Packaging laboratories and pilot lines join bare chips face down to substrates. They change chip types several times a day and build tens of parts, not thousands. They need a table-top flip-chip die bonder: an operator sees chip and substrate in one picture, lines them up and presses them together hot.

The buyer is an integrator who equips such laboratories. His rack beside the bench holds computer, heater controllers and supplies. It offers 230 V, 48 V at up to 10 A, 24 V at 4 A with an emergency-stop loop, USB 3, and air at 6 bar. Chips arrive in 2-inch waffle packs, 50.8 mm square. The site is a clean room at 20 to 25 °C.

We build 60 a year. We are a precision-machine maker with machining, sheet-metal and assembly shops. Foundries, moulders, printers, gear cutters, platers, and optics and electronics houses supply us.

| Need | Target or limit |
|---|---|
| Bond force | 0.1 to 400 N |
| Placement error | 1 µm |
| Smallest mark resolved | 2 µm |
| Chips | 3 to 12 mm square, 0.3 to 0.8 mm thick |
| Turning the chip to the substrate | ±10° |
| Substrates | to 150 mm square, 0.2 to 8 mm thick |
| Bond field without re-laying | 100 x 45 mm |
| Chip and substrate temperature | 400 °C |
| Substrate side, cold to 400 °C | 4 min |
| Power, heaters included | 1,600 W |
| Bench space, levers and cameras included | 1,000 wide, 750 deep, 850 mm high |
| Mass without rack | 100 kg, for two people with a lift table |
| Safety | EN 61010-1; stop loop cuts every drive |
| Build cost without rack | €20,000 |

# The design

**What the brief asks of the structure**

Two loads govern. At 400 N the machine must not push the chip sideways; at 0.1 N friction must not hide the force. Heat is the third: a plate at 400 °C sits on the stages that hold position.

**Seeing both faces at once**

| Choice | Taken | Rejected, and why |
|---|---|---|
| Viewing | Fixed beam splitter, chip on a swinging arm | Optics that slide in between: their guide's error enters every placement |
| Coarse table | Floats on air, moved by hand | Motorised stages: two more drives and controllers against €20,000 |
| High force | Motor, spring and load cell | Weights alone: 400 N is 50 times the lever's range |
| Frame | Milled aluminium | Steel: about 5 litres of metal weigh 14 kg in aluminium and 40 in steel, which breaks 100 kg |

Pivot, raised chip, splitter and bond site form a square of 150 mm. Both faces are then equally far from the splitter, and a quarter turn brings the chip down. A side of 250 would lift the camera's plug from 763 to 863 mm, over the limit. A shim under the tool makes up for chip thickness.

The objective has a focal length of 200 mm and a clear opening of 28. Its aperture is 14 / 200 = 0.07, so it resolves 0.61 x 0.55 / 0.07 = 4.8 µm. At this distance 2 µm needs an opening of about 67 mm, and the prisms are 30. The target is missed. Placement relies on matching edges, which I expect to reach a tenth of the resolution, so I ask the buyer whether 4.8 µm will do for his marks; if not, lenses, prisms and head must grow, and so must the square, or the arm strikes the wider splitter. Whether that fits under 850 mm is to be worked out. The camera shifts by ±20 mm to show both ends of a large chip.

**One arm from 0.1 to 400 N**

The arm is balanced. A sliding weight of about 0.3 kg adds 3 N x 10 mm / 150 = 0.2 N per 10 mm of lever, so 400 mm give 8 N. Half the weight would need 800 mm, and the lever would then be too high and too deep for the bench.

Above that, a ram lifts an 80 mm lever on the same shaft:

- 400 N x 150 mm = 60 N·m, or 750 N at the ram.
- The motor gives 0.18 N·m x 5.18 x 0.81 x 2π / 0.004 m = about 1,200 N.
- The ram's spring has 152 N/mm, so 5 mm of stroke make full force.
- The 20 mm shaft twists by 0.7° over 252 mm; the ram has 2 mm of spare stroke for it.
- The 8 mm cross dowels of ram lever and arm each carry 3,000 N in each shear plane, 60 MPa.

A fifth bearing stands beside the ram's lever. Without it the shaft would overhang by 170 mm and bend by 750 x 170³ / (3EI) = 0.76 mm.

The ram's driver is enabled only with the tool within 0.5 mm of the bond plane. The arm's lower stop lies 0.7 mm below that plane, so the ram can move the tool by 1.2 mm at most.

The bond force presses the tool slide against two deep steel cheeks. I estimate 5 µm of sideways movement at 400 N.

**Turning the chip**

A small geared motor turns the tool through a 3:1 spur pair, by ±15°. A tension spring takes up the backlash: 4.8 N at 12 mm is 0.06 N·m, against 0.2 rated.

**A table that floats, then stands**

Three ground lands carry the table. With the air shut off it stands on them and holds by friction. Travel is 190 x 52 mm, set 19 mm to the right so that the waffle pack reaches the tool; its outermost pockets also need 4 mm of fine travel. Two crossed-roller stages give ±5 mm, at 0.5 mm a turn.

A third micrometer pushes a wedge with a slope of 0.4. Its 25 mm of travel give 10 mm of height, and 400 N return only 160 N to the rod. The four rollers stand 124 x 66 mm apart, so the force falls between them over the whole field.

**Keeping 400 °C away from the micron**

The cradle that lifts the work also warms and grows, so it must not locate it. A steel carrier stands on three slender struts in the cradle, while a 16 mm pin in a preloaded ball cage holds its middle from the X plate. Three springs of 130 N hold it down. A 400 N bond 50 mm left of centre lies 24 mm outside the struts and tips with 9.6 N·m; the springs resist with 11.2. At the springs' nominal force that is enough, with little to spare; their tolerance and loss in the warm cradle must be worked out.

The copper heating plate stands on four spring blades. At 55 mm from the centre it grows by 55 x 17e-6 x 375 = 0.35 mm, which the blades take by bending, at an estimated 450 MPa. Held stiffly over their free 12 mm they would see 3 x 193,000 x 0.5 x 0.35 / 12² = 700 MPa, so their temper must be settled for 400 °C before release. The plate weighs 0.8 kg and stores 0.8 x 390 x 375 = 117 kJ, so 1,200 W heat it in about 100 s before losses. The tool heater takes 300 W. The 100 W left over are another reason to work arm and table by hand.

**Materials and processes at 60 a year**

No piece repays a mould or die at this volume.

| Pieces | Material | Process and what it asks |
|---|---|---|
| Frame, stages, cradle | Aluminium 6061 | Milled; pocket corners take the cutter |
| Sole | Aluminium 6061, like the stages, so guides keep their preload | Milled; lands and guide seats ground |
| Base plate | Steel C45 | Milled, top ground, then nickel plated |
| Pivot blocks | Steel C45 | Milled, then ground as a pair |
| Arm, tool slide, stops | Steel C45 | Milled and blackened |
| Shaft | 42CrMo4 | Ground bar; ends turned, holes drilled across |
| Pick-up tool | Stainless 420 | Turned, hardened, ground |
| Heating plate | Copper, CuCr1Zr | Milled, nickel plated |
| Blades | Spring steel 301 | Laser cut flat |
| Covers | Aluminium 5052 | Laser cut, bent, painted |
| Mains cover | Flame-retardant polycarbonate | Milled |

Rails, crossed rollers, micrometers, bearings, ball screw, motors, heaters, lenses and cameras are bought.

**Lines that must not pull**

The arm's leads and vacuum tube pass close behind the pivot, so their pull changes little between landings. Two 24 mm hoses serve the heating plate: one for heater power and earth, one for vacuum, cooling air and thermocouples. A thin line of its own feeds the air lands. Mains enters at the left support, under a screwed cover, and goes on only through the first hose to the plate heater.

**Building and servicing**

Frame and base plate come first, then table, pivot, force unit, head and housings. The shaft lines up its own blocks; they are tightened and only then doweled. The heating plate is levelled through holes in its surround. The tool is held by a spring plunger, and the splitter's adjusters are reached with the right head cover off.

**Check against the brief**

| Target | Verdict |
|---|---|
| 0.1 to 400 N | 400 N met by the drive, but missed with the narrow tool, which takes 80 N; 0.1 N to be tested, with bearing friction estimated at 0.04 N |
| 1 µm placement | To be tested at light force; missed above about 80 N by the arm's estimated give. On each machine the give is measured over the force, with a gauge between heating plate and tool, and the operator offsets it on the fine stages before the chip lands; whether the rest stays within 1 µm is to be tested |
| 2 µm marks | Missed: 4.8 µm |
| Chips | Thickness met: shims suit 0.3 to 0.8 mm. The 1.5 mm vacuum hole holds 0.14 N. Even pressure on chips wider than the tool's 5.5 mm tip is to be tested; a pocket narrower than the tip must be shallower than its chip. For deeper ones a second tool lies loose in the box, with a face 2.5 mm wide round a 1 mm hole. It bears on 0.785 x (2.5² - 1²) = 4.1 mm², so the operator enters it in the controller, which then holds the ram to 150 N, or 80 N at the tool: 20 MPa, against 400 / 19 = 21 under the wide tip. Every chip is wider than this face, so even pressure is to be tested with it too |
| ±10° | Met: ±15° |
| Substrates | Met for bonding: 150 mm clears the pins of the waffle pack's holder by 0.5 mm; thickness to 9 mm. For picking, a 150 mm substrate more than 5 mm thick must lie 20 mm right of centre, or it stands in the tool heater's way at the pack's right-hand column. Its edge is then 75 - 20 = 55 mm left of the plate's middle; the heater, over pockets 84 mm left, reaches to 84 - 15 = 69, and the plate's 100 mm stay covered. Whether the heater's leads clear it too is to be tested |
| 100 x 45 mm field | Met: 52 mm in depth; in width the table goes 76 mm to the left and 114 to the right, where 50 each way are needed |
| 400 °C | To be tested |
| 4 min | To be tested: about 100 s before losses for the plate alone. 150 x 150 x 8 mm of silicon add 0.42 kg x 800 x 375 = 126 kJ, or 105 s. The losses must be worked out before release, as 1,600 W leave no room for a stronger heater |
| 1,600 W | 1,200 + 300 + 24 V x 2.5 A = 1,560 W at the machine's inlets. Whether the other 40 W cover the heaters' tolerance and the losses in the rack's supplies isn't shown; the heater controllers must cap the sum |
| Bench space | Met: 863 x 645 x 763 mm; the hoses' loops to be tested |
| 100 kg | To be weighed: pieces summed about 85 kg |
| Clean room, 20 to 25 °C | Not shown: air from lands, ejector and cooling enters the room. I ask the buyer for its class; particles and drift over 5 K are to be measured |
| Safety | Stop loop cuts all three motor drivers; EN 61010-1 to be tested; the 400 °C plate lies open to the hand and needs a guard or a warning mark, which the model lacks |
| €20,000 | Not costed; served by the hand-worked table, bought guides and absence of tooling |

One more trade-off: the waffle pack rides on the lift. Its chips lie in the bond plane only with a 1 mm substrate; for others the operator resets the height between picking and bonding.

The model that follows doesn't have the larger lenses, prisms, head and square that marks of 2 µm would need. Nor does it have a guard or warning mark for the hot plate, or the second tool, which is made like the first but for its face and hole. Its release waits for the buyer's answer on the marks, the measured give of the arm, the blades' temper, the hold-down springs' force and the heat losses, as each can alter pieces.

design.py (build123d, millimetres) builds the pieces and their assembly, and ends with product, the parts list, where each made piece names the folder of its shop programs. Its other words: bodies: what moves as one, the first standing still; joins: how the copies of a body hold; joints: a tree, each at 0 in the pose drawn; stops: copies that meet at the end of a range; couples: gears, screws, belts and cables; followers: pushed along until they touch; springs: their two ends; cables: drawn only; order: each copy with the way it comes from, and how far; show: about six seconds of the product at work; carries: the load of its use; yearly: how many are made in a year; spec: the ratings, loads, sizes and flows of such a product; drives: what moves each axis; tools: tool points with their payload; unit: two parts of one bought reducer or screw; tolerances: datums, sizes and fits that matter, by piece. Part 1 of 5:

FILE: design.py
"""Table-top flip-chip die bonder: one arm swings past a fixed beam splitter onto an air-borne table.

x runs to the right, y to the rear, z up from the bench; the bond site lies at x = y = 0.
"""

import math
from collections import namedtuple
from functools import cache

from build123d import *


UP, DOWN, RIGHT, LEFT, REAR, FRONT = (0, 0, 1), (0, 0, -1), (1, 0, 0), (-1, 0, 0), (0, 1, 0), (0, -1, 0)

# ---------------------------------------------------------------- sizes

# The square of pivot, raised chip, splitter and bond site
REACH = 150
WORK_Z = 202
CHIP_T = 0.5  # a shim under the tool's flange makes up for other chips, so that the chip's face always lies in the pivot's plane

# Travels
FLOAT_X, FLOAT_Y, TABLE_TURN = 190, 52, 2
FLOAT_MID = 19  # the travel lies to the right, so that every pocket of the tray comes under the tool
FINE = 5
LIFT_DOWN, LIFT_UP, RAMP_SLOPE = 8, 2, 0.4
WEDGE_BACK, WEDGE_ON = LIFT_DOWN / RAMP_SLOPE, LIFT_UP / RAMP_SLOPE
SWING, THETA, THETA_STOP = 90, 15, 17
TOOL_IN, TOOL_OUT = 15, 3
RAM_FREE, RAM_PRESS, RAM_GIVE = 45, 5, 2  # idle, on the spring, and for the shaft's twist of 0.7 degrees at full force
RAM_STROKE = RAM_FREE + RAM_PRESS + RAM_GIVE
SHIFT = 20
WEIGHT_RUN = 400
MICROMETER_PITCH, RAM_LEAD, SHIFT_LEAD = 0.5, 4, 2

# Base
FRAME_W, FRAME_L, FRAME_H, FRAME_Y, FRAME_Z, FRAME_SKIN = 396, 560, 48, 20, 26, 10
FRAME_TOP = FRAME_Z + FRAME_H
FRAME_FRONT = FRAME_Y - FRAME_L / 2
PLATE_W, PLATE_L, PLATE_T, PLATE_R, PLATE_Y = 440, 390, 18, 15, -80
BASE_TOP = FRAME_TOP + PLATE_T
FEET = [(x, y) for x in (-150, 150) for y in (-190, 280)]
FRONT_ROW_Z, PLUG_X, DIMMER_X, THROTTLE_Y = 44, 106, -160, 10
FRAME_WAY = (-115, 215)

# Miniature profile rails: rail width, height, hole pitch, counterbore seat; carriage width, length, height, hole spacings, thread depth
Rail = namedtuple("Rail", "width height pitch seat across long top holes_across holes_along tapped")
MGN9 = Rail(9, 6.5, 20, 3, 20, 29, 10, 15, 10, 3)
MGN12 = Rail(12, 8, 25, 3.5, 27, 45, 13, 20, 20, 3.5)
FLOAT_RAIL_Y, FLOAT_RAIL_L, LIFT_RAIL_L, RAM_RAIL_L, SHIFT_RAIL_L = 130, 280, 120, 150, 145
PAIR = 48  # between two carriages that take a moment as a couple
SEAT_PLAY = 0.15  # across a rail or carriage in its milled seat
FLOAT_PAIR_X, BUFFER_D, BUFFER_H = -25, 13, 12
TONGUE_W, TONGUE_T, TONGUE_FRONT, SHOE_W, SHOE_L = 24, 4, -56, 10, 20
BUMPER_D, BUMPER_T, BUMPER_GIVE = 14, 3, 3

# Table; heights count from the base plate
TABLE_X, TABLE_W, TABLE_FRONT = -8, 266, -225
TABLE_LEFT, TABLE_RIGHT = TABLE_X - TABLE_W / 2, TABLE_X + TABLE_W / 2
SOLE_T, SOLE_REAR, STAGE_T, STAGE_GAP, REST_T = 10, 82, 9, 0.5, 3
Y_PLATE_Z = SOLE_T + STAGE_GAP
X_PLATE_Z = Y_PLATE_Z + STAGE_T + STAGE_GAP
REST_Z, LIFT_Z = X_PLATE_Z + STAGE_T, X_PLATE_Z + 17
GUIDE_SINK, BED_RISE, BED_FRONT, SHOULDER_W = 2, 2, -62, 4  # every fixed guide rail lies against a milled shoulder
LEFT_RIB_Z, RIGHT_RIB_Z = 32, 26
ROLLER_GUIDE_L, ROLLER_GUIDE_H, ROLLER_GUIDE_STEP = 175, 8, 0.4  # crossed-roller guide, size 3
ROLLER_GUIDE_HOLES, ROLLER_GUIDE_EYE, RAIL_SCREW_SEAT = (-75, -25, 25, 75), 5.5, 9
Y_GUIDES_X, Y_GUIDES_Y, X_GUIDES_Y, Y_PRELOADS = (-50, 50), -12, 48, (-40, 0, 40)  # all four guides lie under the bond site
PRELOAD_BAR_W, PRELOAD_BAR_L, PRELOAD_BAR_GAP = 10, 96, 0.5
PRELOAD_BAR_H = SOLE_T - GUIDE_SINK + ROLLER_GUIDE_H + ROLLER_GUIDE_STEP - Y_PLATE_Z
RECESS = (-38, 24)
VALVE_Y, VALVE_INLET = -128, (-11, -7)
PAD_X, PAD_L, GALLERY_Y, GALLERY_W, GALLERY_Z, GALLERY_LID_W = 68, 120, -116, 4, 5.5, 10
LAND_W, LAND_L, SOLE_RELIEF = 56, 160, 0.5  # the lands stay on the base plate over the whole travel
JETS = [(-PAD_X, 0), (PAD_X, 0), (TABLE_X, -185)]  # three air pads round the table's centre of mass
Y_HEAD = (-160, -196, 26)  # micrometer shoulders
X_HEAD = (170, -208, 40)
Z_HEAD = (144, -184, 68)
SPINDLE_OUT, STEM_L, Y_SLEEVE_MORE = 40, 15, 42
RETURN_SPRING_L, RETURN_SPRING_D, RETURN_WIRE, ABUTMENT_L = 45, 8, 0.8, 14
Y_HOLDER_SLIT = (-13, 0), (0, 34), (15.25, 16.75)
STEM_CLAMP_SLIT = (0, 17), (-STEM_L / 2, STEM_L / 2), (13.25, 14.75)
POSTS_X, POST_SPIGOT, ROLLERS_X, ROLLERS_Y, ROLLER_Z, ROLLER_D = (-112, 104), (10.03, 14), (-62, 62), (-33, 33), 72, 16
ROLLERS = [(x, y) for y in ROLLERS_Y for x in ROLLERS_X]  # the bond force falls between the four rollers
WEDGE_TOP, WEDGE_CARRIAGE_Y, RAIL_SINK = 50.5, 4.5, 1
RAMP_LEVEL = ROLLER_Z - WEDGE_TOP - ROLLER_D / 2 * math.hypot(1, RAMP_SLOPE)
RAMP_BASE, AXLE_SHIM = 3, 0.2
AXLE_D, AXLE_L = 8.005, 26  # k5 for a 688 bearing
CRADLE_Z, CRADLE_HALF, CRADLE_FLOOR, CRADLE_TOP, CRADLE_LEFT = 64, 60, 14, 43, -153
BUSHING_D, BUSHING_L, POST_D = 21, 30, 12  # ball bushing LM12UU
POST_TOP = CRADLE_Z + BUSHING_L + LIFT_UP - LIFT_Z
WALL_T, WALL_Z, WALL_H = 13, 62, 46
HOT_PLATE, HOT_PLATE_T, HOT_PLATE_Z, SUBSTRATE_T = 100, 10, 99, 1
VACUUM_SQUARES, NIPPLES_Y = (0, 30, 60), (0, -10, 10)  # a hole in the middle for small substrates, and two square grooves
BLADE_AT, BLADE_W, BLADE_T, BLADE_SCREWS, HOT_LIP = 55, 18, 0.5, (-5, 5), 2
BLADE_TURNS = 45, 135, 225, 315
PLATE_CARRIER_Z, PLATE_CARRIER_T, COOLING_Y = CRADLE_Z + CRADLE_FLOOR + 1, 8, -14
BLADE_L = HOT_PLATE_Z + HOT_PLATE_T - HOT_LIP - PLATE_CARRIER_Z
SHIELD_T, SHIELD_GAP = 0.5, 1
CENTRE_PIN_D, CENTRE_PIN_L, CENTRE_PIN_TIGHT, CENTRE_BUSH_D, CENTRE_BUSH_L = 16, 36, 0.03, 26, 20
PEDESTAL_D, PEDESTAL_H, PEDESTAL_SPIGOT = 36, 32, (16, 3)
LEVELS_AT, LEVEL_D, LEVEL_PITCH, LEVEL_L, EAR_W, EAR_H = [(60, -6), (-26, 55), (-26, -55)], 5, 0.5, 8, 9, 16
STRUT_D, STRUT_L, STRUT_Z, STRUT_SEAT, STRUT_BORE = 2.5, 21.8, 3, 5, 2.55  # needle rollers DIN 5402
HOLD_DOWNS_AT, HOLD_DOWN_SEAT, HOLD_DOWN_Z = [(42, -4), (-17, 39), (-17, -39)], 10, 0.5
HOLD_DOWN_D, HOLD_DOWN_WIRE, HOLD_DOWN_L = 8.5, 1.5, 11
HEATER_W, HEATER_T, FOIL_T, FOIL_GIVE, HEATER_CLAMP_T = 70, 3, 0.5, 0.08, 2  # the foil is squeezed between heater and plate, and passes the heat
HEATER_STACK = FOIL_T - FOIL_GIVE + HEATER_T + HEATER_CLAMP_T
DISCS_H = 1.2  # a pair of disc springs under each screw in the heating plate keeps 250 N through the heat cycles
HOSE_Y, HOSE_Z, HOSE_D, HOSE_SEAT = (-30, 30), 87, 24, 10
SLEEVE_D, SLEEVE_BORE, SLEEVE_L = 12.3, 11, 67  # line the ways through the cradle
BULKHEAD_D, PLUG_SEAT = 20, 24
TRAY_X, WAFFLE, WAFFLE_T, WAFFLE_POCKET = -101, 50.8, 4, 0.8  # 2-inch waffle pack, clear of a substrate of 150
TRAY_W, TRAY_Y, TRAY_T, NEST_FLOOR, TRAY_STOP_T = 58, (-52, 44), 3, 1, 2
TRAY_Z = WORK_Z - BASE_TOP - (WAFFLE_T - WAFFLE_POCKET) - NEST_FLOOR  # the chips lie in the bond plane

# Pivot and arm; these count from the pivot axis, with the arm upright
SHAFT_D, SHAFT_LEFT, SHAFT_RIGHT = 20, -92, 359
BLOCK_X, BLOCK_T, BLOCK_REAR, BLOCK_SEAT = 70, 36, 50, 30
PIVOT_BEARING = (20, 42, 12)  # angular contact 7004
BEARINGS_X, CAP_T, CAP_GAP, SEAT_TIGHT = 58, 12, 0.2, 0.02  # the cap bears on the outer rings, not on the block; seats in aluminium are N7
BOND_GAP = 0.02  # for retaining compound
ARM_HALF, ARM_UNDER, ARM_T, ARM_ROOT, ARM_END = 44, 14, 20, 20, 88
ARM_BACK = ARM_UNDER + ARM_T
CHEEKS_X, CHEEK_UNDER, CHEEK_TOP, CHEEK_END = (17, 28), 36, 74, 165
STOP_X, STOP_Z, STOP_PLATE_T, MAGNET_Z, MAGNET_GAP = 37, 55, 12, 72, 0.3
TAIL_R, TAIL_X, TAIL_CLEAR, BRIDGE_T, BRIDGE_L = 78, 8.5, 3, 12, 28  # lower stop and landing sensor face the balance weight
OVERRUN, LANDED, LANDING_RANGE = 0.7, 0.5, 1  # the tool's height under and over the bond plane at which these two act
BALANCE_W, BALANCE_T, BALANCE_L = 71, 48, 65
SLIDE_FLANGE, SLIDE_T, SLIDE_Y, SLIDE_SCREWS_Z = 10, 12, (-19, 45), (116, 146)
THETA_BEARING, THETA_SPACER, THETA_LIP = (12, 24, 6), 8, 2  # angular contact 71901
SHANK_END, GEAR_BORE, GEAR_H, SPINDLE_END = 25, 11, 10, 64
THETA_PIN_D, THETA_PIN_R = 2.5, 17
THETA_PINS = THETA_STOP + math.degrees(math.asin(THETA_PIN_D / THETA_PIN_R))  # the axis homes against one of these two stops
ANCHOR_R, ANCHOR_Y, THETA_SPRING_D, THETA_WIRE = 12, 40, 4, 0.5
THETA_SPRING_L = ANCHOR_Y - 3
TOOL_FACE, SHIM_T, TOOL_TIP_D, TOOL_SHANK_D, TOOL_SHANK_END = 4, 1 - CHIP_T, 5.5, 3.99, 8
THETA_MODULE, THETA_TEETH, PINION_TEETH, MOUNT_H, THETA_PILOT = 0.5, 60, 20, 15, 6
THETA_CENTRES = THETA_MODULE * (THETA_TEETH + PINION_TEETH) / 2
CRANK_X, CRANK_T, CRANK_R, CRANK_DIP, TRIM = 325, 10, 104, 44, 4
HUB_X, HUB_T = CRANK_X + CRANK_T, 24
BAR_T, BAR_W, BAR_Y, BAR_FOOT, BAR_TOP = 12, 20, 32, -72, 454
SLIDER_Z, SLIDER_H, SLIDER_L, WEIGHT_WINDOW = 20, 27, 70, (BAR_T + 0.3, BAR_W + 0.3)

# Force unit
FORCE_PLATE_T, FORCE_ARM, RAM_X, BALL_SCREW = 16, 80, 252, (252, 268)
RAM_Y, RAM_Z, RAM_T, RAM_POST = REACH + FORCE_ARM, 50, 12, 100
RAM_RAIL_Y, RAM_TARGET = 222, (196, 138)
TARGET_D, TARGET_OUT, TARGET_GAP = 6, 3, 1  # the steel target stands out, so that the limit switches don't see the ram's aluminium
RAM_LIMIT = RAM_STROKE - 0.5  # the upper switch makes here, as the target's edge reaches its axis: past full force and short of the stop
CELL_H, CUP_H, CUP_FLOOR, FORCE_SPRING_L, FORCE_SPRING_D, FORCE_WIRE = 16, 61, 6, 38, 19.5, 3.8
THRUST_Z, THRUST_H, SHELF_Z, SHELF_T = 137, 18, 190, 6
SCREW_FLAT, MOTOR_FLAT = 2.5, 3  # from the axis to the flats under the coupling's set screws
DASHPOT_Y, DASHPOT_Z, DASHPOT_BORE, DASHPOT_L, DASHPOT_STROKE, DASHPOT_BRACKET_T = 208, 221, 32, 26, 12, 10
BLEED_AT, BLEED_IN, OUTRIGGER_T = (270, 70), 14, 15
FORCE_BOX = (137, 308), (121, 298), (30, 279)
FORCE_SEAM_Z, STRIP_Z, FORCE_WAY = 126, 106, (220, 236)
PLUNGER_D, PLUNGER_L = 20.04, 17

# Head
SUPPORTS_X, SUPPORT_T = (-150, 127), 16
SUPPORT_FRONT, SUPPORT_REAR, SUPPORT_KNEE, SUPPORT_WAY = 28, 296, 280, (225, 250)
BULKHEADS_AT = [(205, 112), (250, 112), (205, 160)]  # plate heater, tubes, mains inlet
MAINS_Y, MAINS_Z, MAINS_DEEP, MAINS_WALL, MAINS_FLANGE, MAINS_FLANGE_T = (158, 229), (88, 184), 28, 3, 10, 5
SUPPORT_EARTH = 172, 125
DECK_Z, DECK_T = 392, 16
DECK_TOP = DECK_Z + DECK_T
HEAD_X, HEAD_FRONT, HEAD_SEAM_X, HEAD_LOW, HEAD_LOWER = (-168, 137), -70, -52, 318, 294
SHEET, BEND_R = 1.5, 1.5
BEND = SHEET + BEND_R
PRISM, SHIFT_RAIL_Y, SHIFT_SCREW_Y, SHIFT_SCREW_Z, CARRIER_T = 30, 35, -30, 6, 8
SPLITTER_L = 2 * SHIFT + 26  # the camera's path shifts along it
CARRIER_Z = DECK_Z - MGN12.top - CARRIER_T - WORK_Z - REACH
HOLDER_NECK, HOLDER_T, HOLDER_SLOT = 14, 7, 1
ADJUSTERS_AT, ADJUSTER_L = [(-22, 13), (22, 13), (0, -40)], 20.5
COLUMN_X, COLUMN_Y, COLUMN_D, COLUMN_BORE, NECK_D, FOOT_SPIGOT = 80, -PRISM - 2, 70, 56, 46, 31
COLUMN_Z, COLUMN_TOP, CAMERA_Z, COLUMN_FLAT = 413, 564, 694, 34
OBJECTIVE_X, COAXIAL_X = 20, 109  # 200 of optical path from chip and substrate to the objective
TROUGH_WALL, LAMP_HOLDER_T = 9, 5
SIDE_TILT, SIDE_CLAMP_S, SIDE_CAMERA_S = 12, 280, 372
SIDE_CLAMP_SLITS = [((-1, 1), (22.9, 36), (-12, 12)), ((46, 72), (-30, 36), (-0.75, 0.75))]

# Rear housing
HOUSING_X, HOUSING_Y, HOUSING_TOP, PLINTH_T, PLINTH_FLOOR = (-168, 146), (25, 245), 645, 14, 6
HOUSING_Z = DECK_TOP + PLINTH_T
HOUSING_SEAM_Y, HOUSING_POST_Y = 42, (44, 228.5)
HOUSING_POST_X = (HOUSING_X[0] + SHEET + 6, HOUSING_X[1] - SHEET - 6)
HOUSING_ROWS = (HOUSING_Z + 25, HOUSING_Z + 195)
HATCH_X, HATCH_Z, ROOF_WAY = -15, 514, (-120, 49.5)
DECK_WAYS = [(-112, 205), (88, 205), (-112, 85)]
SOCKETS_AT = [(-110, 520), (-70, 520), (-30, 520), (10, 520), (-110, 565), (-70, 565), (-30, 565)]
BOARD_W, BOARD_L, BOARD_T, SPACER_H = 160, 100, 1.6, 10
MANIFOLD_FOOT, VALVES_X = 11, (-38, -19, 0, 19, 38)
BOARD_HOLES = [(x, y) for x in (-75, 0, 75) for y in (-45, 45)]
BOARD_PLUGS = {"valves": (-54, 40), "supply": (-33, 40), "stop": (-18, 40), "theta motor": (21, 40), "ram motor": (53, 40), "usb": (-66, 18), "load cell": (66, -22),
               "shift motor": (-53, -40), "lamps": (-22, -40), "dimmer": (-66, -18), **{f"sensor {k + 1}": (13 + 12.5 * k, -40) for k in range(5)}}
LAMP_W, LAMP_L, LAMP_HOLES, LAMP_PLUG, LAMP_X = 26, 22, (-9, 9), (0, -7), 67

# Cable holders: height of the cable's axis, bore, overall height
CORD_GRIP, LINE_CLIP, EARTH_ASIDE = (9, 6, 14), (5.5, 9, 12), 5.5

# Metric threads: coarse pitch, clearance hole, counterbore, head diameter and key of ISO 4762
PITCH = {2: 0.4, 2.5: 0.45, 3: 0.5, 4: 0.7, 5: 0.8, 6: 1, 8: 1.25, 12: 1.75}
CLEARANCE = {2: 2.4, 2.5: 2.9, 3: 3.4, 4: 4.5, 5: 5.5, 6: 6.6, 8: 9}
COUNTERBORE = {2: 4.4, 2.5: 5.5, 3: 6.5, 4: 8, 5: 10, 6: 11, 8: 15}
HEAD_D = {2: 3.8, 2.5: 4.5, 3: 5.5, 4: 7, 5: 8.5, 6: 10, 8: 13}
KEY = {2: 1.5, 2.5: 2, 3: 2.5, 4: 3, 5: 4, 6: 5, 8: 6}

# ---------------------------------------------------------------- where the pieces' origins lie


def facing(point, way):
    """A place at point whose z axis points that way."""
    return Location(Plane(point, x_dir=REAR if way[0] else RIGHT, z_dir=way))


def ring(radius, count, start=45):
    return [(radius * math.cos(a := math.radians(start + k * 360 / count)), radius * math.sin(a)) for k in range(count)]


WORLD = Location()
FRAME = Pos(0, FRAME_Y, FRAME_Z)
BASE_PLATE = Pos(0, PLATE_Y, FRAME_TOP)
DIMMER = facing((DIMMER_X, FRAME_FRONT, FRONT_ROW_Z), FRONT)
THROTTLE = facing((FRAME_W / 2, THROTTLE_Y, FRONT_ROW_Z + 2), RIGHT)
FLOAT_PAIR = Pos(FLOAT_PAIR_X, FLOAT_RAIL_Y, FRAME_TOP) * Rot(0, 0, 90)
FLOAT_CARRIAGES = [FLOAT_PAIR * Pos(0, y, 0) for y in (-PAIR / 2, PAIR / 2)]
FLOAT_RAIL = Pos(FLOAT_MID, 0, 0) * FLOAT_PAIR
BUFFERS = [FLOAT_RAIL * Pos(0, side * (FLOAT_X + PAIR + MGN12.long + BUFFER_D) / 2, 0) for side in (-1, 1)]
TONGUE = Pos(0, 0, BASE_TOP + STAGE_GAP)
BUMPERS = [TONGUE * Pos(0, side * (FLOAT_Y + SHOE_L + BUMPER_D) / 2, 0) for side in (-1, 1)]

TABLE = Pos(0, 0, BASE_TOP)
Y_PLATE, X_PLATE = TABLE * Pos(0, 0, Y_PLATE_Z), TABLE * Pos(0, 0, X_PLATE_Z)
Y_GUIDES = [TABLE * Pos(x, Y_GUIDES_Y, SOLE_T - GUIDE_SINK) * Rot(0, 0, turn) for x, turn in zip(Y_GUIDES_X, (0, 180))]
X_GUIDES = [Y_PLATE * Pos(0, side * X_GUIDES_Y, STAGE_T + BED_RISE) * Rot(0, 0, -90 * side) for side in (-1, 1)]
PRELOAD_BAR = Y_PLATE * Pos(Y_GUIDES_X[1] + 9 + PRELOAD_BAR_GAP + PRELOAD_BAR_W / 2, Y_GUIDES_Y, 0)
ABUTMENTS = [TABLE * Pos(80, -128, SOLE_T), Y_PLATE * Pos(-110, -170, STAGE_T) * Rot(0, 0, 90), TABLE * Pos(35, 14, LIFT_Z)]
RETURN_SPRINGS = [place * facing((0, -ABUTMENT_L / 2, RETURN_SPRING_D / 2), FRONT) for place in ABUTMENTS]
VALVE = TABLE * Pos(TABLE_X, VALVE_Y, SOLE_T)
AIR_ELBOWS = [VALVE * Pos(*VALVE_INLET) * Rot(0, 180, 0), *(THROTTLE * facing((side * 5, 0, -24), (side, 0, 0)) * Rot(0, 0, -90 * side) for side in (-1, 1))]
GALLERY_LID = TABLE * Pos(0, 0, SOLE_T - SHEET)
Y_MICROMETER, X_MICROMETER, Z_MICROMETER = TABLE * facing(Y_HEAD, FRONT), TABLE * facing(X_HEAD, RIGHT), TABLE * facing(Z_HEAD, FRONT)
Y_HOLDER = TABLE * Pos(Y_HEAD[0], Y_HEAD[1], SOLE_T)
STEM_CLAMPS = [TABLE * Pos(X_HEAD[0] - STEM_L / 2, X_HEAD[1], X_HEAD[2] - 14) * Rot(0, 0, -90), TABLE * Pos(Z_HEAD[0], Z_HEAD[1] + STEM_L / 2, Z_HEAD[2] - 14)]
LEFT_REST = TABLE * Pos((TABLE_LEFT + RECESS[0]) / 2, TABLE_FRONT, REST_Z)
RIGHT_REST = TABLE * Pos((TABLE_RIGHT + RECESS[1]) / 2, TABLE_FRONT, REST_Z)
ANVIL = TABLE * Pos(107, -191, REST_Z + REST_T)
SKIRT = TABLE * Pos(TABLE_X, -67, REST_Z)
ROD_GUIDE = TABLE * Pos(Z_HEAD[0], -76, LIFT_Z)
ROD_TIP = Z_MICROMETER * facing((0, 0, -SPINDLE_OUT), DOWN)
LIFT_RAILS = [TABLE * Pos(x, WEDGE_CARRIAGE_Y - (WEDGE_BACK - WEDGE_ON) / 2, LIFT_Z - RAIL_SINK) for x in ROLLERS_X]
LIFT_CARRIAGES = [TABLE * Pos(x, y + WEDGE_CARRIAGE_Y, LIFT_Z - RAIL_SINK) for x, y in ROLLERS]
WEDGE = TABLE * Pos(0, 0, LIFT_Z + STAGE_GAP)
RAMPS = [TABLE * Pos(x, y, WEDGE_TOP) for x, y in ROLLERS]
PUSHER = TABLE * Pos(Z_HEAD[0], 44, WEDGE_TOP)
GUIDE_POSTS = [TABLE * Pos(x, 0, LIFT_Z) for x in POSTS_X]
CRADLE = TABLE * Pos(0, 0, CRADLE_Z)
AXLES = [TABLE * facing((x, y, ROLLER_Z), RIGHT) for x, y in ROLLERS]
WALLS = [TABLE * Pos(TABLE_X, 0, WALL_Z) * Rot(0, 0, turn) * Pos(0, -CRADLE_HALF, 0) for turn in (0, 180)]
HOT = TABLE * Pos(0, 0, HOT_PLATE_Z)
HEATER_CLAMP = HOT * Pos(0, 0, -HEATER_STACK)
PEDESTAL, PLATE_CARRIER = TABLE * Pos(0, 0, LIFT_Z), TABLE * Pos(0, 0, PLATE_CARRIER_Z)
BLADES = [PLATE_CARRIER * Rot(0, 0, turn) * facing((BLADE_AT, 0, 0), RIGHT) for turn in BLADE_TURNS]  # x runs across the blade, y up
SHIELD = PLATE_CARRIER * Pos(0, 0, PLATE_CARRIER_T + SHIELD_GAP)
COOLING_NIPPLE = PLATE_CARRIER * facing((-HOT_PLATE / 2, COOLING_Y, PLATE_CARRIER_T / 2), LEFT)
STRUTS = [CRADLE * Pos(x, y, STRUT_Z) for x, y in LEVELS_AT]
LEVELS = [place * Pos(0, 0, STRUT_L) for place in STRUTS]
HOLD_DOWNS = [CRADLE * Pos(x, y, HOLD_DOWN_Z) for x, y in HOLD_DOWNS_AT]
NIPPLES = [HOT * facing((-HOT_PLATE / 2, y, 4), LEFT) for y in NIPPLES_Y]
THERMOCOUPLE = HOT * facing((-HOT_PLATE / 2, -21, 4), LEFT)
SURROUND = CRADLE * Pos(0, 0, CRADLE_TOP)
TRAY = TABLE * Pos(TRAY_X, 0, TRAY_Z)
TRAY_STOP = TRAY * Pos(0, TRAY_Y[1] - 7, TRAY_T)
STUBS = [TABLE * facing((CRADLE_LEFT, y, HOSE_Z), LEFT) for y in HOSE_Y]
BULKHEADS = [facing((SUPPORTS_X[0] - SUPPORT_T / 2, y, z), LEFT) for y, z in BULKHEADS_AT]

PIVOT = Pos(0, REACH, WORK_Z)
SHAFT = PIVOT * facing((0, 0, 0), RIGHT)
LEFT_BLOCK, RIGHT_BLOCK = PIVOT * Pos(-BLOCK_X, 0, 0), PIVOT * Pos(BLOCK_X, 0, 0)
PIVOT_BEARINGS = [PIVOT * facing((side * (BEARINGS_X + k * PIVOT_BEARING[2]), 0, 0), (side, 0, 0)) for side in (-1, 1) for k in (0, 1)]
CAP = LEFT_BLOCK * facing((-BLOCK_T / 2 - CAP_GAP, 0, 0), LEFT)
COLLARS = [PIVOT * facing((x, 0, 0), RIGHT) for x in (BEARINGS_X + 2 * PIVOT_BEARING[2], CRANK_X - 16)]
STOP_PLATES = [PIVOT * Pos(0, BLOCK_REAR + STOP_PLATE_T / 2, 0) * Rot(0, 0, turn) * Pos(BLOCK_X, 0, 0) for turn in (180, 0)]
STOP_SCREW = PIVOT * facing((-STOP_X, ARM_BACK + 1, STOP_Z), REAR)
STOP_BRIDGE = PIVOT * Pos(0, BLOCK_REAR + STOP_PLATE_T, ARM_BACK + TAIL_CLEAR)
LOWER_STOP = PIVOT * Pos(-TAIL_X, TAIL_R, ARM_BACK + OVERRUN * TAIL_R / REACH)
MAGNETS = [PIVOT * facing((side * STOP_X, ARM_BACK + MAGNET_GAP, MAGNET_Z), REAR) for side in (-1, 1)]
ARM = PIVOT * Pos(0, ARM_UNDER, 0)
LINE_CLIPS = [PIVOT * facing((side * ARM_HALF, ARM_UNDER + 4, 50), (side, 0, 0)) for side in (-1, 1)]
TOOL_SOCKET = PIVOT * facing((CHEEKS_X[1], CHEEK_UNDER + 8, 100), RIGHT)
BALANCE = PIVOT * facing((0, ARM_BACK - ARM_T / 2, -ARM_ROOT), DOWN)
TOOL = PIVOT * facing((0, 0, REACH), REAR)  # z runs up the tool's axis, y toward the pivot
TOOL_SLIDE = TOOL * Pos(0, 0, CHEEK_UNDER)
TOOL_CATCH = TOOL * facing((0, -TOOL_SHANK_D / 2, 6.5), FRONT)
THETA_BEARINGS = [TOOL_SLIDE * Pos(0, 0, z - SLIDE_FLANGE) for z in (0, THETA_BEARING[2] + THETA_SPACER)]
THETA_SPACERS = THETA_BEARINGS[0] * Pos(0, 0, THETA_BEARING[2])
THETA_GEAR = TOOL_SLIDE * Pos(0, 0, SLIDE_T)
THETA_MOUNT = THETA_GEAR * Pos(0, THETA_CENTRES, 0)
THETA_MOTOR = THETA_MOUNT * facing((0, 0, MOUNT_H), DOWN)
PINION = THETA_MOUNT * Pos(0, 0, 1) * Rot(0, 0, 180 / PINION_TEETH)
ANCHORS = [THETA_GEAR * Pos(ANCHOR_R, y, 5) for y in (0, ANCHOR_Y)]
THETA_SPRING = ANCHORS[0] * facing((0, (ANCHOR_Y - THETA_SPRING_L) / 2, 2.5), REAR)
CRANK = PIVOT * Pos(CRANK_X, 0, 0) * Rot(CRANK_DIP, 0, 0)
COUNTERWEIGHT = CRANK * facing((CRANK_T, -CRANK_R, 0), RIGHT)
LEVER_HUB = PIVOT * Pos(HUB_X + HUB_T / 2, 0, 0)
BAR = LEVER_HUB * Pos(0, BAR_Y, 0)
SLIDER = BAR * Pos(0, 0, SLIDER_Z)
THUMB_SCREW = SLIDER * facing((BAR_T / 2, 0, SLIDER_H / 2), RIGHT)

FORCE_PLATE = PIVOT * Pos(FRAME_W / 2, 0, 0)
FORCE_FACE = FRAME_W / 2 + FORCE_PLATE_T
OUTRIGGER = PIVOT * facing((FORCE_FACE, 0, 0), RIGHT)
FORCE_LEVER = PIVOT * Pos(RAM_X, 0, 0)
RAM_RAIL = Location(Plane((FORCE_FACE, RAM_RAIL_Y, RAM_Z + (RAM_POST + RAM_STROKE) / 2), x_dir=REAR, z_dir=RIGHT))
RAM_CARRIAGES = [RAM_RAIL * Pos(0, y - RAM_STROKE / 2, 0) for y in (-PAIR / 2, PAIR / 2)]
RAM = Pos(*BALL_SCREW, RAM_Z)
TARGET_X = FORCE_FACE + MGN12.top - 2 - TARGET_OUT
LOAD_CELL = Pos(RAM_X, RAM_Y, RAM_Z + RAM_T)
CUP = LOAD_CELL * Pos(0, 0, CELL_H)
PLUNGER = CUP * Pos(0, 0, CUP_FLOOR + FORCE_SPRING_L)
THRUST_BLOCK, MOTOR_SHELF = Pos(*BALL_SCREW, THRUST_Z), Pos(*BALL_SCREW, SHELF_Z)
THRUST_BEARINGS = [THRUST_BLOCK * Pos(0, 0, z) for z in (4, 11)]
COUPLING = THRUST_BLOCK * Pos(0, 0, 26)
RAM_MOTOR = MOTOR_SHELF * facing((0, 0, SHELF_T), DOWN)
DASHPOT = Pos(RAM_X, DASHPOT_Y, DASHPOT_Z)
DASHPOT_BRACKET = DASHPOT * Pos(0, 0, DASHPOT_L)
BLEED = facing((FORCE_BOX[0][1], *BLEED_AT), RIGHT)
BLEED_ELBOWS = [DASHPOT_BRACKET * Pos(0, 0, DASHPOT_BRACKET_T), BLEED * facing((0, 0, -BLEED_IN), DOWN) * Rot(0, 0, -90)]
TUB = Pos(FORCE_BOX[0][1], FORCE_BOX[1][0], FORCE_BOX[2][0])
HOOD = Pos(FORCE_BOX[0][1], FORCE_BOX[1][0], FORCE_BOX[2][1])
HOOD_STRIP = Pos(FORCE_BOX[0][1] - SHEET, REACH, STRIP_Z)

SUPPORTS = [Pos(x, 0, FRAME_TOP) for x in SUPPORTS_X]
MAINS_COVER = facing((SUPPORTS_X[0] + SUPPORT_T / 2, 0, 0), RIGHT)  # x runs to the rear, y up
BACK_WALL = Pos(sum(SUPPORTS_X) / 2, SUPPORT_REAR, FRAME_TOP)
DECK = Pos(0, 0, DECK_Z)
SPLITTER = Pos(0, 0, WORK_Z + REACH)
SHIFT_RAIL = DECK * Pos(0, SHIFT_RAIL_Y, 0) * Rot(180, 0, 90)
SHIFT_CARRIAGES = [SHIFT_RAIL * Pos(0, y, 0) for y in (-25, 25)]
CARRIER = SPLITTER * Pos(0, 0, CARRIER_Z)
HOLDER = SPLITTER * Pos(0, 0, PRISM / 2)
ADJUSTERS = [HOLDER * Pos(x, y, HOLDER_NECK + HOLDER_T - HOLDER_SLOT) for x, y in ADJUSTERS_AT]
TROUGH = SPLITTER * Pos(0, COLUMN_Y, -PRISM / 2)
MIRROR, LAMP_SPLITTER = SPLITTER * Pos(0, COLUMN_Y, 0), SPLITTER * Pos(COLUMN_X, COLUMN_Y, 0)
LAMP_BLOCKS = [CARRIER * Pos(side * LAMP_X, -1, 0) for side in (-1, 1)]
LAMPS = [block * place for block in LAMP_BLOCKS for place in (facing((0, 0, -36), DOWN), facing((0, LAMP_L / 2, -CARRIER_Z), REAR))]
COAXIAL_LAMP = SPLITTER * facing((COAXIAL_X, COLUMN_Y, -3.5), LEFT) * Rot(0, 0, 180)
LAMP_HOLDER = TROUGH * Pos(COAXIAL_X, 0, 0)
SHIFT_MOTOR = SPLITTER * facing((-112, SHIFT_SCREW_Y, SHIFT_SCREW_Z), RIGHT)  # x runs to the rear, y up
NUT_LUG = SHIFT_MOTOR * Pos(0, 0, 40)
COLUMN = Pos(COLUMN_X, COLUMN_Y, 0)
COLUMN_FOOT, COLUMN_TUBE, COLUMN_CAP = CARRIER * Pos(COLUMN_X, COLUMN_Y, CARRIER_T), COLUMN * Pos(0, 0, COLUMN_Z), COLUMN * Pos(0, 0, COLUMN_TOP)
COLUMN_STRIP = COLUMN_TUBE * Pos(COLUMN_FLAT, 0, 0)
ZOOM = COLUMN_TUBE * Pos(0, 0, 3)
LEFT_COVER, RIGHT_COVER = (Pos(x, HEAD_FRONT, DECK_TOP + SHEET) for x in HEAD_X)
SIDE = Pos(0, 0, WORK_Z) * Rot(0, SIDE_TILT - 90, 0)  # z runs outward along the side lens, x up
SIDE_CLAMP = SIDE * Pos(0, 0, SIDE_CLAMP_S)
SIDE_PIN = (SIDE_CLAMP * Pos(36, 36, 0)).position
SIDE_BEAM = Pos(SUPPORTS_X[0] - SUPPORT_T / 2, SIDE_PIN.Y + 12, SIDE_PIN.Z)
CLAMP_LEVER = facing((SIDE_PIN.X, SIDE_PIN.Y + 24, SIDE_PIN.Z), REAR)
CAMERAS = [COLUMN * Pos(0, 0, CAMERA_Z), SIDE * Pos(0, 0, SIDE_CAMERA_S)]

# Inductive sensors, by their faces: arm up, arm down (square over the balance weight), ram down, ram up, camera shift home
SENSORS = [PIVOT * facing((STOP_X, ARM_BACK + 1, STOP_Z), REAR), PIVOT * Pos(TAIL_X, TAIL_R, ARM_BACK + LANDING_RANGE - LANDED * TAIL_R / REACH),
           *(facing((TARGET_X - TARGET_GAP, RAM_TARGET[0], RAM_TARGET[1] + z), LEFT) for z in (0, RAM_LIMIT + TARGET_D / 2)), NUT_LUG * facing((-24, 0, -SHIFT - 1), DOWN)]
LOCK_NUTS = [*(place * Pos(0, 0, z) for place, z in zip([STOP_SCREW, SENSORS[0], *SENSORS[2:]], (27, 27, *[TARGET_X - TARGET_GAP - FRAME_W / 2] * 2, 19))),
             *(PIVOT * Pos(x, TAIL_R, ARM_BACK + TAIL_CLEAR + BRIDGE_T) for x in (-TAIL_X, TAIL_X))]

PLINTH = Pos(0, 0, DECK_TOP)
HOUSING_POSTS = [Pos(x, y, HOUSING_Z) * Rot(0, 0, turn) for y, turn in zip(HOUSING_POST_Y, (180, 0)) for x in HOUSING_POST_X]
HOUSING_FRONT = Pos(sum(HOUSING_X) / 2, HOUSING_Y[0], HOUSING_Z)
HOUSING_COVER = Pos(sum(HOUSING_X) / 2, HOUSING_Y[1], HOUSING_TOP)
HOUSING_BACK = facing((sum(HOUSING_X) / 2, HOUSING_Y[1], HOUSING_Z), FRONT)
HATCH = facing((HATCH_X, HOUSING_Y[0] + SHEET, HATCH_Z), REAR)
SOCKETS = [facing((x, HOUSING_Y[1], z), REAR) for x, z in SOCKETS_AT]
BOARD = PLINTH * Pos(10, 105, PLINTH_FLOOR + SPACER_H)
MANIFOLD = PLINTH * Pos(0, 195, PLINTH_FLOOR)
EARTHS = [PLINTH * Pos(-115, 150, PLINTH_FLOOR), HOT * Pos(-42, 17, 0) * Rot(180, 0, 0), MAINS_COVER * Pos(*SUPPORT_EARTH), CRADLE * Pos(-88, 6, CRADLE_FLOOR) * Rot(0, 0, -90)]
PLATE_GRIP = CRADLE * Pos(-84, HOSE_Y[1] + 10, CRADLE_FLOOR) * Rot(0, 0, -90)

# ---------------------------------------------------------------- screws and dowels, which place the holes of all the pieces that they join
# Set screws, and the screws of arm, lever and ram, go in with thread locker.

Fastening = namedtuple("Fastening", "kind d length grip places body")
FASTENINGS = {}


def fasten(name, kind, d, length, grip, frames, way, points, body="frame"):
    """A screw's point lies under its head, with grip between head and thread; a set screw's or dowel's lies at its inner end. All come from way."""
    back = Pos(0, 0, length if kind == "set" else 0)
    frames = frames if isinstance(frames, list) else [frames]
    FASTENINGS[name] = Fastening(kind, d, length, grip, [at * facing(p, way) * back for at in frames for p in points], body)


def rail_holes(rail, length):
    count = int((length - 10) // rail.pitch) + 1
    return [(0, (k - (count - 1) / 2) * rail.pitch, rail.seat) for k in range(count)]


def carriage_holes(rail, grip):
    return [(sx * rail.holes_across / 2, sy * rail.holes_along / 2, rail.top + grip) for sx in (-1, 1) for sy in (-1, 1)]


SKIN_Z = FRAME_TOP - FRAME_SKIN
fasten("base plate", "cap", 8, 20, FRAME_SKIN, WORLD, DOWN, [(x, y, SKIN_Z) for x in (-125, 125) for y in (-225, -80, 80)])
fasten("dimmer panel", "button", 3, 8, 2, DIMMER, UP, [(x, y, 2) for x in (-17, 33) for y in (-11, 17)])
fasten("dimmer knob", "set", 3, 6, 0, DIMMER, REAR, [(0, 3, 17)], "dimmer")
fasten("float rail", "cap", 3, 10, MGN12.seat, FLOAT_RAIL, UP, [rail_holes(MGN12, FLOAT_RAIL_L)[k] for k in (0, 2, -3, -1)])
fasten("float stops", "dowel", 5, 20, 0, BUFFERS, UP, [(0, 0, -8)])
fasten("tongue", "cap", 3, 8, 5, FLOAT_CARRIAGES, UP, carriage_holes(MGN12, 5), "float carriage")
fasten("table pin", "dowel", 5, 8, 0, TABLE, UP, [(0, 0, 1.5)], "sole")
fasten("valve", "cap", 3, 20, 14, VALVE, UP, [(x, 0, 14) for x in (-19, 19)], "sole")
fasten("y guides", "cap", 3, 10, 4.9, Y_GUIDES, UP, [(ROLLER_GUIDE_EYE, y, 4.9) for y in ROLLER_GUIDE_HOLES], "sole")
for name, seat, holes in (("y plate", STAGE_T + BED_RISE - 2.4, ROLLER_GUIDE_HOLES[1:]), ("y plate front", STAGE_T, ROLLER_GUIDE_HOLES[:1])):
    roof = Y_PLATE_Z + seat - (SOLE_T - GUIDE_SINK + ROLLER_GUIDE_H + ROLLER_GUIDE_STEP)
    fasten(name, "button", 4, 8, roof, Y_PLATE, UP, [(x + math.copysign(ROLLER_GUIDE_EYE, x), Y_GUIDES_Y + y, seat) for x in Y_GUIDES_X for y in holes], "y stage")
fasten("y preload", "set", 3, 10, 0, Y_GUIDES[1], LEFT, [(-9, y, 5.5) for y in Y_PRELOADS], "y stage")
fasten("preload bar", "button", 3, 8, STAGE_T - PRELOAD_BAR_H, PRELOAD_BAR, UP, [(0, y, STAGE_T) for y in (-15, 15)], "y stage")
fasten("ledge", "cap", 5, 10, 0, TABLE, UP, [(162, y, RIGHT_RIB_Z) for y in (-40, 40)], "y stage")
fasten("x guides", "cap", 3, 10, 4.9, X_GUIDES, UP, [(ROLLER_GUIDE_EYE, y, 4.9) for y in ROLLER_GUIDE_HOLES], "y stage")
fasten("x plate", "cap", 4, 10, 3.1, X_GUIDES, UP, [(-ROLLER_GUIDE_EYE, y, 11.5) for y in ROLLER_GUIDE_HOLES], "x stage")
fasten("x preload", "set", 3, 6, 0, X_GUIDES[1], LEFT, [(-9, y, 4.4) for y in (-50, 0, 50)], "x stage")
for axis, place, body in zip("yxz", ABUTMENTS, ("sole", "y stage", "x stage")):
    fasten(f"{axis} abutment", "cap", 3, 10, 4.7, place, UP, [(x, 0, 4.7) for x in (-4.5, 4.5)], body)
fasten("y holder", "cap", 3, 30, 23.5, Y_HOLDER, UP, [(x, y, 23.5) for x in (-8.5, 8.5) for y in (7.5, 26)], "sole")
fasten("x clamp", "cap", 4, 30, 22, STEM_CLAMPS[0], UP, [(x, 0, 22) for x in (-11, 11)], "y stage")
fasten("z clamp", "cap", 4, 30, 22, STEM_CLAMPS[1], UP, [(x, 0, 22) for x in (-11, 11)], "x stage")
fasten("y pad", "dowel", 6, 10, 0, Y_MICROMETER, UP, [(0, 0, -SPINDLE_OUT - 10)], "y stage")
fasten("x pad", "dowel", 6, 10, 0, X_MICROMETER, UP, [(0, 0, -SPINDLE_OUT - 10)], "x stage")
fasten("hand rests", "sunk", 3, 10, REST_T, TABLE, UP, [(x, y, REST_Z + REST_T) for x, y in ((-57, -143), (-57, -78), (-95, -195), (43, -143), (43, -78))], "x stage")
fasten("anvil", "cap", 4, 25, 18, ANVIL, UP, [(-13, 21, 15), (-4, -6, 15), (10, -6, 15)], "x stage")
fasten("skirt", "cap", 3, 12, 5.5, SKIRT, DOWN, [(x, 0, -5.5) for x in (-110, 0, 110)], "x stage")
fasten("rod guide", "cap", 4, 12, 4, ROD_GUIDE, DOWN, [(0, y, -4) for y in (-9, 9)], "x stage")
fasten("lift rails", "cap", 3, 8, MGN9.seat, LIFT_RAILS, UP, rail_holes(MGN9, LIFT_RAIL_L), "x stage")
fasten("ramps", "button", 3, 10, 7.5, LIFT_CARRIAGES, UP, carriage_holes(MGN9, 7.5), "wedge")
fasten("ramp dowels", "dowel", 3, 2 * RAMP_BASE, 0, RAMPS, UP, [(x, 15.5, -RAMP_BASE) for x in (-7.5, 7.5)], "wedge")
fasten("pedestal", "cap", 4, 12, 6, PEDESTAL, DOWN, [(x, y, -6) for x, y in ring(13.25, 3, 90)], "x stage")
fasten("pusher", "cap", 4, 16, 8, PUSHER, DOWN, [(x, 0, -8) for x in (-6, 6)], "wedge")
fasten("rod", "set", 3, 8, 0, PUSHER, UP, [(0, -4, Z_HEAD[2] - WEDGE_TOP + 2.5)], "wedge")
fasten("lift stop", "button", 4, 8, 2, GUIDE_POSTS[1], UP, [(0, 0, POST_TOP + 2)], "x stage")
fasten("axles", "button", 3, 8, 2, CRADLE, UP, [(x + side * 8.5, y, CRADLE_FLOOR) for x, y in ROLLERS for side in (-1, 1)], "cradle")
fasten("axle shims", "shim", 3, AXLE_SHIM, 0, FASTENINGS["axles"].places[-2:], UP, [(0, 0, -FASTENINGS["axles"].grip)], "cradle")
fasten("walls", "cap", 3, 16, 9.5, WALLS, FRONT, [(x, -9.5, z) for x in (-127, 127) for z in (19, 27)], "cradle")
fasten("hold-down washers", "wide", 3, 0.8, 0, HOLD_DOWNS, DOWN, [(0, 0, 0)], "cradle")
fasten("hold-downs", "cap", 3, 20, 0.8 + PLATE_CARRIER_Z - CRADLE_Z - HOLD_DOWN_Z, FASTENINGS["hold-down washers"].places, UP, [(0, 0, 0.8)], "cradle")
fasten("shield", "button", 3, 5, SHIELD_T, SHIELD, UP, [(x, y, SHIELD_T) for x in (-30, 30) for y in (-30, 30)], "cradle")
fasten("blade feet", "cap", 3, 6, BLADE_T, BLADES, UP, [(x, PLATE_CARRIER_T / 2, BLADE_T) for x in BLADE_SCREWS], "cradle")
fasten("plate springs", "disc", 3, DISCS_H, 0, BLADES, UP, [(x, BLADE_L - 4.5, BLADE_T) for x in BLADE_SCREWS], "cradle")
fasten("hot plate", "cap", 3, 8, BLADE_T + DISCS_H, FASTENINGS["plate springs"].places, UP, [(0, 0, DISCS_H)], "cradle")
fasten("heater springs", "disc", 3, DISCS_H, 0, HEATER_CLAMP, DOWN, [(x, y, 0) for x in (-22, 22) for y in (-22, 22)], "cradle")
fasten("heater", "cap", 3, 12, HEATER_STACK + DISCS_H, FASTENINGS["heater springs"].places, UP, [(0, 0, DISCS_H)], "cradle")
fasten("surround", "button", 3, 8, SHEET, CRADLE, UP, [(x, y, z + SHEET) for x, z in ((-146, CRADLE_TOP), (83, CRADLE_FLOOR)) for y in (-48, 48)], "cradle")
fasten("tray holder", "sunk", 3, 10, TRAY_T, TRAY, UP, [(x, -44, TRAY_T) for x in (-21, -7)], "cradle")
fasten("tray stop", "button", 3, 5, TRAY_STOP_T, TRAY_STOP, UP, [(x, 0, TRAY_STOP_T) for x in (-19, 19)], "cradle")
fasten("tray pins", "dowel", 5, 8, 0, TRAY, UP, [(x, -33, 0) for x in (-23, 23)], "cradle")

fasten("block dowels", "dowel", 6, 20, 0, [LEFT_BLOCK, RIGHT_BLOCK], DOWN, [(x, 24, FRAME_TOP + 10 - WORK_Z) for x in (-10, 10)])
fasten("blocks", "cap", 8, 25, FRAME_SKIN, [LEFT_BLOCK, RIGHT_BLOCK], DOWN, [(0, y, SKIN_Z - WORK_Z) for y in (8, 40)])
fasten("cap", "cap", 4, 20, CAP_T + CAP_GAP, CAP, UP, [(x, y, CAP_T) for x, y in ring(26, 4)])
fasten("collars", "set", 5, 6, 0, COLLARS, REAR, [(0, SHAFT_D / 2, 11.5)], "arm")

fasten("stop plates", "cap", 6, 25, STOP_PLATE_T, PIVOT, REAR, [(side * (BLOCK_X - 9), BLOCK_REAR + STOP_PLATE_T, z) for side in (-1, 1) for z in (-20, 20)])
fasten("stop bridge", "cap", 5, 35, BRIDGE_L, STOP_BRIDGE, REAR, [(side * x, BRIDGE_L, BRIDGE_T / 2) for side in (-1, 1) for x in (56, 67)])
fasten("hub pin", "dowel", 8, 35, 0, PIVOT, UP, [(0, 0, -17.5)], "arm")
fasten("arm", "cap", 6, 30, 17.5, PIVOT, REAR, [(x, 27.5, 0) for x in (-35, -10.5, 10.5, 35)], "arm")
fasten("line clips", "cap", 3, 16, LINE_CLIP[2], LINE_CLIPS, UP, [(0, 0, LINE_CLIP[2])], "arm")
fasten("stop pad", "dowel", 6, 10, 0, STOP_SCREW, UP, [(0, 0, -10)], "arm")
fasten("balance", "cap", 8, 70, 57, BALANCE, UP, [(x, 0, 57) for x in (-23, 23)], "arm")
fasten("tool socket", "cap", 3, 12, 7, TOOL_SOCKET, UP, [(0, 0, 7)], "arm")
fasten("slide washers", "washer", 5, 1, 0, PIVOT, FRONT, [(side * sum(CHEEKS_X) / 2, CHEEK_UNDER - SLIDE_FLANGE, z) for side in (-1, 1) for z in SLIDE_SCREWS_Z], "arm")
fasten("slide", "cap", 5, 20, SLIDE_FLANGE + 1, FASTENINGS["slide washers"].places, UP, [(0, 0, 1)], "arm")
fasten("theta stops", "dowel", THETA_PIN_D, 14, 0, [TOOL_SLIDE * Rot(0, 0, side * THETA_PINS) for side in (-1, 1)], DOWN, [(0, THETA_PIN_R, 7 - SLIDE_FLANGE)], "tool slide")
fasten("theta pin", "dowel", THETA_PIN_D, 14, 0, TOOL, REAR, [(0, 6, SHANK_END - 3)], "theta")
fasten("theta mount", "cap", 3, 16, 11.5, THETA_MOUNT, UP, [(x, 19, 11.5) for x in (-5, 5)], "tool slide")
fasten("mount dowels", "dowel", THETA_PIN_D, 14, 0, THETA_MOUNT, UP, [(x, 11.5, -7) for x in (-6, 6)], "tool slide")
fasten("pinion", "set", 2, 3, 0, PINION, RIGHT, [(1.5, 0, 6.7)], "theta pinion")
fasten("theta motor", "cap", 2, 6, 3, THETA_MOTOR, UP, [(x, 0, 3) for x in (-5.5, 5.5)], "tool slide")
fasten("theta gear", "set", 3, 4, 0, THETA_GEAR, FRONT, [(0, -GEAR_BORE / 2, 7.5)], "theta")
fasten("chip heater", "set", 3, 6, 0, TOOL, RIGHT, [(4, 0, SHANK_END - 4)], "theta")
fasten("force pin", "dowel", 8, 40, 0, FORCE_LEVER, FRONT, [(0, 20, 0)], "arm")
fasten("force lever", "set", 6, 10, 0, FORCE_LEVER, UP, [(0, 0, SHAFT_D / 2)], "arm")
fasten("lever pin", "dowel", 8, 40, 0, LEVER_HUB, FRONT, [(0, 18, 0)], "arm")
fasten("lever hub", "set", 6, 10, 0, LEVER_HUB, UP, [(0, 0, SHAFT_D / 2)], "arm")
fasten("hub front", "cap", 4, 6, 0, LEVER_HUB, FRONT, [(0, -18, 13)], "arm")
fasten("weight front", "cap", 4, 6, 0, SLIDER, FRONT, [(0, 4 - SLIDER_L / 2, SLIDER_H / 2)], "weight")
fasten("crank", "cap", 5, 16, 4.5, CRANK, LEFT, [(CRANK_T - 4.5, y, -12) for y in (-22, -35)], "arm")
fasten("counterweight", "cap", 8, 20, CRANK_T, COUNTERWEIGHT, DOWN, [(0, 0, -CRANK_T)], "arm")
fasten("bar", "cap", 5, 30, BAR_W, BAR, REAR, [(0, BAR_W / 2, z) for z in (-55, -20)], "arm")
fasten("bar stop", "dowel", 4, 16, 0, BAR, REAR, [(0, -2, SLIDER_Z + SLIDER_H + WEIGHT_RUN + 2)], "arm")

fasten("force plate", "cap", 8, 30, FORCE_PLATE_T, WORLD, RIGHT, [(FORCE_FACE, y, 42) for y in (155, 195, 240)])
fasten("force dowels", "dowel", 6, 20, 0, WORLD, RIGHT, [(FRAME_W / 2 - 10, y, 42) for y in (175, 262)])
fasten("outrigger", "cap", 5, 20, 9.5, OUTRIGGER, UP, [(x, y, 9.5) for x in (-16, 16) for y in (-31, 31)])
fasten("outrigger dowels", "dowel", 6, 20, 0, OUTRIGGER, UP, [(0, y, -10) for y in (-32, 32)])
fasten("ram rail", "cap", 3, 10, MGN12.seat, RAM_RAIL, UP, rail_holes(MGN12, RAM_RAIL_L))
fasten("ram stops", "dowel", 10, 35, 0, WORLD, RIGHT, [(FORCE_FACE - 14, RAM_RAIL_Y, z) for z in (RAM_Z - 5, RAM_Z + RAM_POST + RAM_STROKE + 5)])
fasten("ram target", "dowel", TARGET_D, 10, 0, WORLD, RIGHT, [(TARGET_X, *RAM_TARGET)], "ram")  # steel for the ram's two sensors
fasten("ram", "cap", 3, 8, 5, RAM_CARRIAGES, UP, carriage_holes(MGN12, 5), "ram")
fasten("ball nut", "cap", 4, 16, 10, RAM, DOWN, [(x, 0, -10) for x in (-16, 16)], "ram")
fasten("load cell", "cap", 6, 12, 6, LOAD_CELL, DOWN, [(0, 0, -6)], "ram")
fasten("cup", "cap", 6, 12, CUP_FLOOR, CUP, UP, [(0, 0, CUP_FLOOR)], "ram")
fasten("plunger pin", "dowel", 4, 28, 0, PLUNGER, FRONT, [(0, 14, 5)], "ram")
fasten("thrust block", "cap", 5, 30, FORCE_PLATE_T, THRUST_BLOCK, LEFT, [(FRAME_W / 2 - BALL_SCREW[0], y, THRUST_H / 2) for y in (-14, 14)])
fasten("thrust dowel", "dowel", 6, 20, 0, WORLD, RIGHT, [(FORCE_FACE - 10, BALL_SCREW[1], THRUST_Z + THRUST_H / 2)])
fasten("thrust washers", "wide", 3, 0.8, 0, THRUST_BLOCK, UP, [(x, y, THRUST_H) for x, y in ring(14.5, 3, 0)])
fasten("thrust bearings", "button", 3, 8, 0.8, FASTENINGS["thrust washers"].places, UP, [(0, 0, 0.8)])
fasten("motor shelf", "cap", 4, 25, FORCE_PLATE_T, MOTOR_SHELF, LEFT, [(FRAME_W / 2 - BALL_SCREW[0], y, -2) for y in (-14, 14)])
fasten("ram motor", "cap", 3, 10, SHELF_T, RAM_MOTOR, UP, [(x, y, SHELF_T) for x, y in ring(14, 4)])
fasten("coupling", "set", 4, 6, 0, COUPLING, RIGHT, [(SCREW_FLAT, 0, 4.5), (MOTOR_FLAT, 0, 19)], "ball screw")
fasten("dashpot bracket", "cap", 4, 25, FORCE_PLATE_T, DASHPOT_BRACKET, LEFT, [(FRAME_W / 2 - RAM_X, y, DASHPOT_BRACKET_T / 2) for y in (-7, 7)])
fasten("tub", "button", 4, 10, SHEET, WORLD, REAR, [(FORCE_FACE - 8, FORCE_BOX[1][1], z) for z in (50, 110)])
fasten("hood strip", "button", 3, 5, SHEET, HOOD_STRIP, RIGHT, [(SHEET, y, 0) for y in (-9, 9)])
fasten("hood", "button", 4, 10, SHEET, WORLD, REAR, [(FORCE_FACE - 8, FORCE_BOX[1][1], z) for z in (140, 255)])

fasten("supports", "cap", 8, 25, FRAME_SKIN, SUPPORTS, DOWN, [(0, y, -FRAME_SKIN) for y in (165, 245)])
fasten("support dowels", "dowel", 5, 20, 0, SUPPORTS, DOWN, [(0, y, 10) for y in (185, 225)])
fasten("support front", "cap", 4, 6, 0, SUPPORTS, FRONT, [(0, SUPPORT_FRONT + 4, 167)])
